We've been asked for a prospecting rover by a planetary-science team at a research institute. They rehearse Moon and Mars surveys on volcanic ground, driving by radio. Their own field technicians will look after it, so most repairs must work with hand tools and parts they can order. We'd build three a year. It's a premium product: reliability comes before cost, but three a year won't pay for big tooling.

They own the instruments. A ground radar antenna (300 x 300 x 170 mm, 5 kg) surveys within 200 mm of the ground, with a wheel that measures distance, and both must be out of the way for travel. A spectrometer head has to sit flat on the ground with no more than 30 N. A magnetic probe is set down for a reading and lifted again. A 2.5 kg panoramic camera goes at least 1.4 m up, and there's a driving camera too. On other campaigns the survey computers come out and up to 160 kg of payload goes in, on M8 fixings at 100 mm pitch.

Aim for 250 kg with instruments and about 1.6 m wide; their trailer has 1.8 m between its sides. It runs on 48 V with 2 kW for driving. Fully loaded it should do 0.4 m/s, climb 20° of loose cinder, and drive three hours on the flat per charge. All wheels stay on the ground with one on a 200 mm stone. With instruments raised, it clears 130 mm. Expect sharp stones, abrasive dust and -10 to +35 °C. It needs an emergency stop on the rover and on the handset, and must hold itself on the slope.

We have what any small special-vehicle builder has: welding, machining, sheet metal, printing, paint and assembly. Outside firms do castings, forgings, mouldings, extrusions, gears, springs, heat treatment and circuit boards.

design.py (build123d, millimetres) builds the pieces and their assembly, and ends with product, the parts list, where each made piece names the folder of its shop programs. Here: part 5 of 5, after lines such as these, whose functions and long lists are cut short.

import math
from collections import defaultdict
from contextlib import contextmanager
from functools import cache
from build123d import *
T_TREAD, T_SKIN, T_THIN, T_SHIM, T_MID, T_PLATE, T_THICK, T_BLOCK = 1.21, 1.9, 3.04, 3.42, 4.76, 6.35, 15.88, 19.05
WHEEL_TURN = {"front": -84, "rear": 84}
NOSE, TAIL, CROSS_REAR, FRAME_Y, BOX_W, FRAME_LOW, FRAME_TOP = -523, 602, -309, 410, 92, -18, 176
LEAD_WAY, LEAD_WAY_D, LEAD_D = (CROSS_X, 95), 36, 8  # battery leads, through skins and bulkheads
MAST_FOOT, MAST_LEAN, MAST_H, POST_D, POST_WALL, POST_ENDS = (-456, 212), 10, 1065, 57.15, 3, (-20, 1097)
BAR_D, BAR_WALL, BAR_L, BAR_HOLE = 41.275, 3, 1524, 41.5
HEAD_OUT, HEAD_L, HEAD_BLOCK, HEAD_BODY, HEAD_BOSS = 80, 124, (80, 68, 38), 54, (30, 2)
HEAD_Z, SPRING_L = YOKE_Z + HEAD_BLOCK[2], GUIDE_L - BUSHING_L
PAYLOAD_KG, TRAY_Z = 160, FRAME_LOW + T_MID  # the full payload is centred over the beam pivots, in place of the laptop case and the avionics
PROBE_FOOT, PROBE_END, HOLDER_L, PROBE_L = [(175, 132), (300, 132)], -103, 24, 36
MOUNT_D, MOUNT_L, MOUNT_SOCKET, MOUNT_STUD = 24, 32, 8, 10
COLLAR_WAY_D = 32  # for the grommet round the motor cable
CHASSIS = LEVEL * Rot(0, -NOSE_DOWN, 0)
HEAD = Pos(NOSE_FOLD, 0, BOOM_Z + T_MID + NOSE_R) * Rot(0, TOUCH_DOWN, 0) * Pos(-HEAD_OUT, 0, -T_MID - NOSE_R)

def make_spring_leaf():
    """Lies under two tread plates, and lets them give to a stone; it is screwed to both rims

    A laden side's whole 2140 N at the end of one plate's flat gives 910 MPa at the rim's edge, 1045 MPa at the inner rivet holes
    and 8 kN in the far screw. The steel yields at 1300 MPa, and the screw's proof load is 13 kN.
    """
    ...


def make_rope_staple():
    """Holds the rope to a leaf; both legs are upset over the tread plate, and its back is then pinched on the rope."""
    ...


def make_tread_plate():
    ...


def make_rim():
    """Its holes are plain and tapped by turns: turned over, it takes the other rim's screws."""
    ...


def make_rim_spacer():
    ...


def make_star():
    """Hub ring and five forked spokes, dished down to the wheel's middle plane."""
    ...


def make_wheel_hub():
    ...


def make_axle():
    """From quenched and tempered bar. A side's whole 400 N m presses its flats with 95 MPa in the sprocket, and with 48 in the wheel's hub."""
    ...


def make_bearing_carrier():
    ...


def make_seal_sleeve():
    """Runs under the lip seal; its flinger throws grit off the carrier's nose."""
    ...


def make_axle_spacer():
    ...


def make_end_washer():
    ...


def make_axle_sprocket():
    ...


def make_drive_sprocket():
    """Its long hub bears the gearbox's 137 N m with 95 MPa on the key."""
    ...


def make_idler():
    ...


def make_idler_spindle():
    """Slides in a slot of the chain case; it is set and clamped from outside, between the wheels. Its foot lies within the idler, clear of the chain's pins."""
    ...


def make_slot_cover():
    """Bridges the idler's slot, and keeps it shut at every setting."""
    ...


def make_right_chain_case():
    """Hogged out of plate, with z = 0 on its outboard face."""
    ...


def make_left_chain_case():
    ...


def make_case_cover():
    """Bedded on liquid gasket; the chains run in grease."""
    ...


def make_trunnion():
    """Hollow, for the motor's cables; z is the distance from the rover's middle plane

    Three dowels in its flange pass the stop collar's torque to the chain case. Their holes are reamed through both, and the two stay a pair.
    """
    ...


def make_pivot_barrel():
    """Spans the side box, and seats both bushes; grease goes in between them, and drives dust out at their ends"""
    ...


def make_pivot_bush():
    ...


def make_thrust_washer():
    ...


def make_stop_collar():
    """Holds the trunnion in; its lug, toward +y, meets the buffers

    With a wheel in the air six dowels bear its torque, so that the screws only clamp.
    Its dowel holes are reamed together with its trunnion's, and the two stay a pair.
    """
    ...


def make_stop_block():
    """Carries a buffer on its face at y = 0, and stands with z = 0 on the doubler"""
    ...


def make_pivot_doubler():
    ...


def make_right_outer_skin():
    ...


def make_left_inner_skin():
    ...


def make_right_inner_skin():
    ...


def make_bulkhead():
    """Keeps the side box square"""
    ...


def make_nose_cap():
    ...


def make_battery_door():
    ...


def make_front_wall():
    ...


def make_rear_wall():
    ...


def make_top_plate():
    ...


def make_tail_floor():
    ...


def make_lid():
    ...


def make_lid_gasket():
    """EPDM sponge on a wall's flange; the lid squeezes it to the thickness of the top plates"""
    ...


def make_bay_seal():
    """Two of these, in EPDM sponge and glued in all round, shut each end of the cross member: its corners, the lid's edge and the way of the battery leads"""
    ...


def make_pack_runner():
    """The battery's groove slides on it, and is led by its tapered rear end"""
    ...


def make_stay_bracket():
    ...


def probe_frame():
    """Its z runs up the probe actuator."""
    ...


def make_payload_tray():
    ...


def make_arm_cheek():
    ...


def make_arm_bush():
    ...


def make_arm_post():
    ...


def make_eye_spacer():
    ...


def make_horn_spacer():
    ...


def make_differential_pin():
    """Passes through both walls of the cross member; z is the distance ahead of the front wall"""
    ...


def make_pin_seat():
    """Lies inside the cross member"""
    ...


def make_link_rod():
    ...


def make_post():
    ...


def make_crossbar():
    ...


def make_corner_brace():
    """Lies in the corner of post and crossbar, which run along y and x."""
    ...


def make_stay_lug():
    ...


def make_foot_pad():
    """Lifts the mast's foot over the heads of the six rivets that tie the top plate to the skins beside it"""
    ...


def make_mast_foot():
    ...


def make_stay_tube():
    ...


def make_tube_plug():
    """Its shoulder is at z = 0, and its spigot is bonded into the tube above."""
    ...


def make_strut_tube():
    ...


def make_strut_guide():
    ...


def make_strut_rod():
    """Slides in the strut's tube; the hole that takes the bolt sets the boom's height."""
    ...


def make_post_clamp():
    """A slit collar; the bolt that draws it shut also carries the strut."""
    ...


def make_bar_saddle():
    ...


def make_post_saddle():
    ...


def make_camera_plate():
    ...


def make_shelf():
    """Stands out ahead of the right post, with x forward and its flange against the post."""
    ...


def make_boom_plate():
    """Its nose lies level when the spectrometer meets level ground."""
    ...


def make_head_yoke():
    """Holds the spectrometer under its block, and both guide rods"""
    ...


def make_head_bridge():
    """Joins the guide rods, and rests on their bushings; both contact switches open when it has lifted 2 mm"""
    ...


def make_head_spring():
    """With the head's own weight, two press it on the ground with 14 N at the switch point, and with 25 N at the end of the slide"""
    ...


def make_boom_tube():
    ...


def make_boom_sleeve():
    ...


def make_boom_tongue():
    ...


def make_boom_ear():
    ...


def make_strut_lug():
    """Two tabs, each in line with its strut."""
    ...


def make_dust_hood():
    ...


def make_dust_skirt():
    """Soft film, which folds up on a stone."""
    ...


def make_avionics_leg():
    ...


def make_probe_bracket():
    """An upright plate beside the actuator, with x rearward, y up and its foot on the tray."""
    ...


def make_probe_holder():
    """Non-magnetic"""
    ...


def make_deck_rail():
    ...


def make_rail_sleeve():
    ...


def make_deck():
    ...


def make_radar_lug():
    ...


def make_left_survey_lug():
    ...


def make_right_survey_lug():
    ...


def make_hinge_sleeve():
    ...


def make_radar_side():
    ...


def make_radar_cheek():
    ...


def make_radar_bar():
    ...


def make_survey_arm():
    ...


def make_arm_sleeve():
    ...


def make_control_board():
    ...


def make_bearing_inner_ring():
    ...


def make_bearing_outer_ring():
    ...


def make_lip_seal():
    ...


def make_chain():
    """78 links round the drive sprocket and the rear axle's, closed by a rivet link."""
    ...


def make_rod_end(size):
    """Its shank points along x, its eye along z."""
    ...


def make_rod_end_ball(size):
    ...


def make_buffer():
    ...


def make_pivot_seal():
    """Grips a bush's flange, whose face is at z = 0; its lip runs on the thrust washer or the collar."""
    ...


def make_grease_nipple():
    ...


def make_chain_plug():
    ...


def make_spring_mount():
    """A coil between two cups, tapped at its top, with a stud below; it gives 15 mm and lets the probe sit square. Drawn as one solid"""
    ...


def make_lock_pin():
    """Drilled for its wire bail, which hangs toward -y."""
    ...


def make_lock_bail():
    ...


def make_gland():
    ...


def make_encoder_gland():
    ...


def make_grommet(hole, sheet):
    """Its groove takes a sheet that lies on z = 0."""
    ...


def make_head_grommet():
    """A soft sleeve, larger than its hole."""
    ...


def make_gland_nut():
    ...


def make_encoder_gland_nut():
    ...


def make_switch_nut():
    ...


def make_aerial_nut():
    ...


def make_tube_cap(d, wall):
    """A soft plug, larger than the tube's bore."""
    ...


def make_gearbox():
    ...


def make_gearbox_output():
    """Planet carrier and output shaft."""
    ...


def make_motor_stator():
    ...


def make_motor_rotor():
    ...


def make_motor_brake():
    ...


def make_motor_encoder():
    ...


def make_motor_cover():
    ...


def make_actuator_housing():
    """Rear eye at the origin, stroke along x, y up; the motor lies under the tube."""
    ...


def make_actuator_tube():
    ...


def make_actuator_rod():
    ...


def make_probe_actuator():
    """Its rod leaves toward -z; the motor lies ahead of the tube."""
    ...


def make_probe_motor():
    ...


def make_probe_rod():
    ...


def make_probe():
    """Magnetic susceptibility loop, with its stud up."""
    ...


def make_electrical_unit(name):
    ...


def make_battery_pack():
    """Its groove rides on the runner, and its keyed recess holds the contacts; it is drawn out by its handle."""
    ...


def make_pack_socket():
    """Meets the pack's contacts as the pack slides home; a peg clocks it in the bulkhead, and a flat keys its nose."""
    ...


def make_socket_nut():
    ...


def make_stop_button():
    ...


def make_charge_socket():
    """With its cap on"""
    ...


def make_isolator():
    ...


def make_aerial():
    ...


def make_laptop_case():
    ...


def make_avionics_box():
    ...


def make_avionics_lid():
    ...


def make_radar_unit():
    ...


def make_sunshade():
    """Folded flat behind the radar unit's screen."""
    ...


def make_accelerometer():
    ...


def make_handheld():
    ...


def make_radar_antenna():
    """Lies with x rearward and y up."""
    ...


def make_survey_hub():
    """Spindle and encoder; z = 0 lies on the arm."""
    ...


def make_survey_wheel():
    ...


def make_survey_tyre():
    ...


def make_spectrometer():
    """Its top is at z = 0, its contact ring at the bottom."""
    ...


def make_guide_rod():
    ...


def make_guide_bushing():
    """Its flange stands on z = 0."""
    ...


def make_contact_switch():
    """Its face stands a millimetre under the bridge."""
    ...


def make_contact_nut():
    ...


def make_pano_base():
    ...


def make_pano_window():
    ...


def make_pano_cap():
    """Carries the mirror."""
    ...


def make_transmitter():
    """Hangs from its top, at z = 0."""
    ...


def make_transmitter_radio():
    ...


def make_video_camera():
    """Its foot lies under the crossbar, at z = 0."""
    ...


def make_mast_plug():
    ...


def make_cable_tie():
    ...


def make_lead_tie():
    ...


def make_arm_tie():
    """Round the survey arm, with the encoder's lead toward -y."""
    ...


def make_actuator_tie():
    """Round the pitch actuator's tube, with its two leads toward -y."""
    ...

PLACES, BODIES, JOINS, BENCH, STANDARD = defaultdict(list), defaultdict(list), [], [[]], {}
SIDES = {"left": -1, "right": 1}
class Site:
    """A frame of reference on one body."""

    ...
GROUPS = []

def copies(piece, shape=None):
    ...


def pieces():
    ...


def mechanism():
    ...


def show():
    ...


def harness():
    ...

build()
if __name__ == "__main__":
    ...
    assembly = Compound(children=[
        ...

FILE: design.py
        *copies("Pivot doubler", make_pivot_doubler()),  # Pivot doubler
        *copies("Stay bracket", make_stay_bracket()),  # Stay bracket
        *copies("Nose cap", make_nose_cap()),  # Nose cap
        *copies("Bulkhead", make_bulkhead()),  # Bulkhead
        *copies("Lead grommet", make_grommet(LEAD_WAY_D, T_SKIN)),  # Lead grommet
        *copies("Pack socket", make_pack_socket()),  # Pack socket
        *copies("Socket nut", make_socket_nut()),  # Socket nut
        *copies("Pivot barrel", make_pivot_barrel()),  # Pivot barrel
        *copies("Pivot bush", make_pivot_bush()),  # Pivot bush
        *copies("Left inner skin", make_left_inner_skin()),  # Left inner skin
        *copies("Grease nipple", make_grease_nipple()),  # Grease nipple
        *copies("Pivot seal", make_pivot_seal()),  # Pivot seal
        *copies("Stop block", make_stop_block()),  # Stop block
        *copies("Buffer", make_buffer()),  # Buffer
        *copies("Tail floor", make_tail_floor()),  # Tail floor
        *copies("Right outer skin", make_right_outer_skin()),  # Right outer skin
        *copies("Right inner skin", make_right_inner_skin()),  # Right inner skin
        *copies("Front wall", make_front_wall()),  # Front wall
        *copies("Pin seat", make_pin_seat()),  # Pin seat
        *copies("Boom ear", make_boom_ear()),  # Boom ear
        *copies("Rear wall", make_rear_wall()),  # Rear wall
        *copies("Cable gland", make_gland()),  # Cable gland
        *copies("Gland nut", make_gland_nut()),  # Gland nut
        *copies("Top plate", make_top_plate()),  # Top plate
        *copies("Pack runner", make_pack_runner()),  # Pack runner
        *copies("Battery pack", make_battery_pack()),  # Battery pack
        *copies("Battery door", make_battery_door()),  # Battery door
        *copies("Servo drive", make_electrical_unit("Servo drive")),  # Servo drive
        *copies("Contactor", make_electrical_unit("Contactor")),  # Contactor
        *copies("Battery combiner", make_electrical_unit("Battery combiner")),  # Battery combiner
        *copies("Fuse block", make_electrical_unit("Fuse block")),  # Fuse block
        *copies("Converter", make_electrical_unit("Converter")),  # Converter
        *copies("Receiver", make_electrical_unit("Receiver")),  # Receiver
        *copies("Control board", make_control_board()),  # Control board
        *copies("Differential pin", make_differential_pin()),  # Differential pin
        *copies("End washer", make_end_washer()),  # End washer
        *copies("Bay seal", make_bay_seal()),  # Bay seal
        *copies("Lid gasket", make_lid_gasket()),  # Lid gasket
        *copies("Lid", make_lid()),  # Lid
        *copies("Charge socket", make_charge_socket()),  # Charge socket
        *copies("Stop button", make_stop_button()),  # Stop button
        *copies("Switch nut", make_switch_nut()),  # Switch nut
        *copies("Isolator", make_isolator()),  # Isolator
        *copies("Aerial", make_aerial()),  # Aerial
        *copies("Aerial nut", make_aerial_nut()),  # Aerial nut
        *copies("Left chain case", make_left_chain_case()),  # Left chain case
        *copies("Bearing carrier", make_bearing_carrier()),  # Bearing carrier
        *copies("Bearing outer ring", make_bearing_outer_ring()),  # Bearing outer ring
        *copies("Bearing inner ring", make_bearing_inner_ring()),  # Bearing inner ring
        *copies("Axle", make_axle()),  # Axle
        *copies("Lip seal", make_lip_seal()),  # Lip seal
        *copies("Seal sleeve", make_seal_sleeve()),  # Seal sleeve
        *copies("Axle spacer", make_axle_spacer()),  # Axle spacer
        *copies("Axle sprocket", make_axle_sprocket()),  # Axle sprocket
        *copies("Gearbox", make_gearbox()),  # Gearbox
        *copies("Motor stator", make_motor_stator()),  # Motor stator
        *copies("Motor brake", make_motor_brake()),  # Motor brake
        *copies("Motor encoder", make_motor_encoder()),  # Motor encoder
        *copies("Motor cover", make_motor_cover()),  # Motor cover
        *copies("Gearbox output", make_gearbox_output()),  # Gearbox output
        *copies("Motor rotor", make_motor_rotor()),  # Motor rotor
        *copies("Drive sprocket", make_drive_sprocket()),  # Drive sprocket
        *copies("Idler spindle", make_idler_spindle()),  # Idler spindle
        *copies("Slot cover", make_slot_cover()),  # Slot cover
        *copies("Chain plug", make_chain_plug()),  # Chain plug
        *copies("Idler", make_idler()),  # Idler
        *copies("Chain", make_chain()),  # Chain
        *copies("Trunnion", make_trunnion()),  # Trunnion
        *copies("Case cover", make_case_cover()),  # Case cover
        *copies("Thrust washer", make_thrust_washer()),  # Thrust washer
        *copies("Stop collar", make_stop_collar()),  # Stop collar
        *copies("Collar grommet", make_grommet(COLLAR_WAY_D, T_BLOCK)),  # Collar grommet
        *copies("Right chain case", make_right_chain_case()),  # Right chain case
        *copies("Arm cheek", make_arm_cheek()),  # Arm cheek
        *copies("Arm bush", make_arm_bush()),  # Arm bush
        *copies("Arm post", make_arm_post()),  # Arm post
        *copies("Actuator housing", make_actuator_housing()),  # Actuator housing
        *copies("Actuator tube", make_actuator_tube()),  # Actuator tube
        *copies("Actuator rod", make_actuator_rod()),  # Actuator rod
        *copies("Actuator tie", make_actuator_tie()),  # Actuator tie
        *copies("Eye spacer", make_eye_spacer()),  # Eye spacer
        *copies("Link rod", make_link_rod()),  # Link rod
        *copies("Link end", make_rod_end(12)),  # Link end
        *copies("Stay end", make_rod_end(8)),  # Stay end
        *copies("Link ball", make_rod_end_ball(12)),  # Link ball
        *copies("Horn spacer", make_horn_spacer()),  # Horn spacer
        *copies("Payload tray", make_payload_tray()),  # Payload tray
        *copies("Laptop case", make_laptop_case()),  # Laptop case
        *copies("Avionics box", make_avionics_box()),  # Avionics box
        *copies("Avionics lid", make_avionics_lid()),  # Avionics lid
        *copies("Avionics leg", make_avionics_leg()),  # Avionics leg
        *copies("Probe bracket", make_probe_bracket()),  # Probe bracket
        *copies("Probe actuator", make_probe_actuator()),  # Probe actuator
        *copies("Probe motor", make_probe_motor()),  # Probe motor
        *copies("Probe rod", make_probe_rod()),  # Probe rod
        *copies("Spring mount", make_spring_mount()),  # Spring mount
        *copies("Probe holder", make_probe_holder()),  # Probe holder
        *copies("Probe", make_probe()),  # Probe
        *copies("Deck", make_deck()),  # Deck
        *copies("Encoder gland", make_encoder_gland()),  # Encoder gland
        *copies("Encoder gland nut", make_encoder_gland_nut()),  # Encoder gland nut
        *copies("Radar lug", make_radar_lug()),  # Radar lug
        *copies("Left survey lug", make_left_survey_lug()),  # Left survey lug
        *copies("Right survey lug", make_right_survey_lug()),  # Right survey lug
        *copies("Radar unit", make_radar_unit()),  # Radar unit
        *copies("Sunshade", make_sunshade()),  # Sunshade
        *copies("Accelerometer", make_accelerometer()),  # Accelerometer
        *copies("Handheld", make_handheld()),  # Handheld
        *copies("Deck rail", make_deck_rail()),  # Deck rail
        *copies("Rail sleeve", make_rail_sleeve()),  # Rail sleeve
        *copies("Radar antenna", make_radar_antenna()),  # Radar antenna
        *copies("Radar bar", make_radar_bar()),  # Radar bar
        *copies("Radar cheek", make_radar_cheek()),  # Radar cheek
        *copies("Radar side", make_radar_side()),  # Radar side
        *copies("Hinge sleeve", make_hinge_sleeve()),  # Hinge sleeve
        *copies("Survey arm", make_survey_arm()),  # Survey arm
        *copies("Arm sleeve", make_arm_sleeve()),  # Arm sleeve
        *copies("Survey hub", make_survey_hub()),  # Survey hub
        *copies("Survey wheel", make_survey_wheel()),  # Survey wheel
        *copies("Survey tyre", make_survey_tyre()),  # Survey tyre
        *copies("Arm tie", make_arm_tie()),  # Arm tie
        *copies("Foot pad", make_foot_pad()),  # Foot pad
        *copies("Mast foot", make_mast_foot()),  # Mast foot
        *copies("Crossbar", make_crossbar()),  # Crossbar
        *copies("Post", make_post()),  # Post
        *copies("Corner brace", make_corner_brace()),  # Corner brace
        *copies("Stay lug", make_stay_lug()),  # Stay lug
        *copies("Post clamp", make_post_clamp()),  # Post clamp
        *copies("Post cap", make_tube_cap(POST_D, POST_WALL)),  # Post cap
        *copies("Bar cap", make_tube_cap(BAR_D, BAR_WALL)),  # Bar cap
        *copies("Stay tube", make_stay_tube()),  # Stay tube
        *copies("Tube plug", make_tube_plug()),  # Tube plug
        *copies("Stay ball", make_rod_end_ball(8)),  # Stay ball
        *copies("Mast plug", make_mast_plug()),  # Mast plug
        *copies("Cable tie", make_cable_tie()),  # Cable tie
        *copies("Lead tie", make_lead_tie()),  # Lead tie
        *copies("Camera plate", make_camera_plate()),  # Camera plate
        *copies("Pano base", make_pano_base()),  # Pano base
        *copies("Pano window", make_pano_window()),  # Pano window
        *copies("Pano cap", make_pano_cap()),  # Pano cap
        *copies("Bar saddle", make_bar_saddle()),  # Bar saddle
        *copies("Transmitter", make_transmitter()),  # Transmitter
        *copies("Transmitter radio", make_transmitter_radio()),  # Transmitter radio
        *copies("Video camera", make_video_camera()),  # Video camera
        *copies("Shelf", make_shelf()),  # Shelf
        *copies("Post saddle", make_post_saddle()),  # Post saddle
        *copies("Boom plate", make_boom_plate()),  # Boom plate
        *copies("Boom tube", make_boom_tube()),  # Boom tube
        *copies("Boom sleeve", make_boom_sleeve()),  # Boom sleeve
        *copies("Boom tongue", make_boom_tongue()),  # Boom tongue
        *copies("Strut lug", make_strut_lug()),  # Strut lug
        *copies("Dust skirt", make_dust_skirt()),  # Dust skirt
        *copies("Head grommet", make_head_grommet()),  # Head grommet
        *copies("Guide bushing", make_guide_bushing()),  # Guide bushing
        *copies("Contact switch", make_contact_switch()),  # Contact switch
        *copies("Contact nut", make_contact_nut()),  # Contact nut
        *copies("Spectrometer", make_spectrometer()),  # Spectrometer
        *copies("Head yoke", make_head_yoke()),  # Head yoke
        *copies("Guide rod", make_guide_rod()),  # Guide rod
        *copies("Head spring", make_head_spring()),  # Head spring
        *copies("Head bridge", make_head_bridge()),  # Head bridge
        *copies("Lock pin", make_lock_pin()),  # Lock pin
        *copies("Lock bail", make_lock_bail()),  # Lock bail
        *copies("Strut tube", make_strut_tube()),  # Strut tube
        *copies("Strut guide", make_strut_guide()),  # Strut guide
        *copies("Strut rod", make_strut_rod()),  # Strut rod
        *copies("Dust hood", make_dust_hood()),  # Dust hood
        *copies("Wheel hub", make_wheel_hub()),  # Wheel hub
        *copies("Star", make_star()),  # Star
        *copies("Rim", make_rim()),  # Rim
        *copies("Rim spacer", make_rim_spacer()),  # Rim spacer
        *copies("Spring leaf", make_spring_leaf()),  # Spring leaf
        *copies("Tread plate", make_tread_plate()),  # Tread plate
        *copies("Rope staple", make_rope_staple()),  # Rope staple
        *copies("Button screw M10x30"),  # Button screw M10x30
        *copies("Button screw M10x50"),  # Button screw M10x50
        *copies("Button screw M10x70"),  # Button screw M10x70
        *copies("Button screw M10x80"),  # Button screw M10x80
        *copies("Button screw M3x6"),  # Button screw M3x6
        *copies("Button screw M4x12"),  # Button screw M4x12
        *copies("Button screw M4x20"),  # Button screw M4x20
        *copies("Button screw M4x6"),  # Button screw M4x6
        *copies("Button screw M5x10"),  # Button screw M5x10
        *copies("Button screw M5x12"),  # Button screw M5x12
        *copies("Button screw M5x16"),  # Button screw M5x16
        *copies("Button screw M5x20"),  # Button screw M5x20
        *copies("Button screw M5x25"),  # Button screw M5x25
        *copies("Button screw M5x35"),  # Button screw M5x35
        *copies("Button screw M5x40"),  # Button screw M5x40
        *copies("Button screw M5x8"),  # Button screw M5x8
        *copies("Button screw M6x12"),  # Button screw M6x12
        *copies("Button screw M6x16"),  # Button screw M6x16
        *copies("Button screw M6x20"),  # Button screw M6x20
        *copies("Button screw M6x50"),  # Button screw M6x50
        *copies("Button screw M6x65"),  # Button screw M6x65
        *copies("Button screw M8x16"),  # Button screw M8x16
        *copies("Button screw M8x20"),  # Button screw M8x20
        *copies("Button screw M8x30"),  # Button screw M8x30
        *copies("Button screw M8x45"),  # Button screw M8x45
        *copies("Button screw M8x65"),  # Button screw M8x65
        *copies("Cap screw M12x20"),  # Cap screw M12x20
        *copies("Cap screw M4x16"),  # Cap screw M4x16
        *copies("Cap screw M5x16"),  # Cap screw M5x16
        *copies("Cap screw M5x35"),  # Cap screw M5x35
        *copies("Cap screw M6x70"),  # Cap screw M6x70
        *copies("Cap screw M8x20"),  # Cap screw M8x20
        *copies("Cap screw M8x35"),  # Cap screw M8x35
        *copies("Clinch nut M5"),  # Clinch nut M5
        *copies("Clinch nut M6"),  # Clinch nut M6
        *copies("Countersunk screw M10x25"),  # Countersunk screw M10x25
        *copies("Countersunk screw M6x20"),  # Countersunk screw M6x20
        *copies("Dowel 8x28"),  # Dowel 8x28
        *copies("Key 10x8x40"),  # Key 10x8x40
        *copies("Lock nut M10"),  # Lock nut M10
        *copies("Lock nut M4"),  # Lock nut M4
        *copies("Lock nut M5"),  # Lock nut M5
        *copies("Lock nut M6"),  # Lock nut M6
        *copies("Lock nut M8"),  # Lock nut M8
        *copies("Rivet 4x3.8"),  # Rivet 4x3.8
        *copies("Rivet 4x5.7"),  # Rivet 4x5.7
        *copies("Rivet 4x6.66"),  # Rivet 4x6.66
        *copies("Rivet 4x7.21"),  # Rivet 4x7.21
        *copies("Standoff M3x12"),  # Standoff M3x12
        *copies("Thin nut M12"),  # Thin nut M12
        *copies("Thin nut M8"),  # Thin nut M8
        *copies("Wide washer M6"),  # Wide washer M6
    ])

    product = {
        "name": "Juno II planetary prospecting rover",
        "yearly": 3,
        "pieces": pieces(),
        "bodies": dict(BODIES),
        "joins": JOINS,
        **mechanism(),
        "rolls": {"along": [-1, 0, 0], "wheels": [[f"{side} {end} wheel", *[name for name in BODIES[f"{side} {end} wheel"] if name.startswith("Tread plate")]] for side in SIDES for end in WHEEL_TURN]},
        # 48 V, two packs of 60 A, each with its own fuse and protection: sockets, combiner, isolator, contactor, fuse block; all returns meet on the block's negative bus.
        #   The combiner fuses each pack (70 A) and switches it in only once it is within 1 V of the other, so that an empty socket is dead; it holds the main fuse, 100 A.
        #   Both packs are charged in place, with the isolator off, through the socket on the lid (54.6 V 15 A, fuse 20 A).
        #   Each servo drive (30 A, fuse 40 A) reaches its motor by a cable 4G4, and its brake and encoder by another, through the hollow trunnion; it takes commands from the board.
        #   The pitch actuator (8 A, fuse 15 A) has its own controller, and takes commands from the board, which stops it going down when either contact switch opens or a lead breaks; the two are in series.
        #   The converter (fuse 10 A) is fed from ahead of the contactor.
        # 12 V, converter, 20 A: board, contact switches, laptop, avionics, radar unit and transmitter. The radar unit feeds the handheld, the transmitter the driving camera.
        #   The stop button feeds the contactor's coil (0.2 A), which the board's MOSFET holds, and the DRV8871 (limited to 1.9 A) that runs the probe actuator.
        #   The board reads the probe's potentiometer and current: it stops the probe as its spring takes load, and frees the wheels only when it is up.
        #   The button cuts all drives. The driver's radio, by its stop key or a lost link, drops the contactor only through the board, and leaves the probe's drive fed; its safety-rated receiver is still to be chosen. Once the contactor drops, the brakes close.
        # 5 V, regulator on the board, 0.5 A: controller, receiver and both potentiometers. The laptop feeds the panoramic camera, the avionics the spectrometer.
        "cables": harness(),
        "order": GROUPS + BENCH[0],
        "tools": [{"on": "Spectrometer-1", "at": Site("spectrometer", CHASSIS * HEAD).point(0, 0, HEAD_Z - HEAD_L), "payload_kg": 1},
                  {"on": "Probe-1", "at": Site("probe", CHASSIS * probe_frame()).point(0, 0, PROBE_END - MOUNT_L - HOLDER_L - PROBE_L), "payload_kg": 0.5},
                  {"on": "Payload tray-1", "at": Site("chassis", CHASSIS).point(0, 0, FRAME_TOP), "payload_kg": PAYLOAD_KG}],
        "carries": [{"on": ["Payload tray-1"], "newtons": 10 * PAYLOAD_KG}],
        "tolerances": {"together": [[piece, "Trunnion"] for piece in ("Stop collar", "Left chain case", "Right chain case")]},
        "show": show(),
        "spec": {"grams": 250000, "volts": 48, "watts": 2000, "size": [None, 1600, None]},
    }
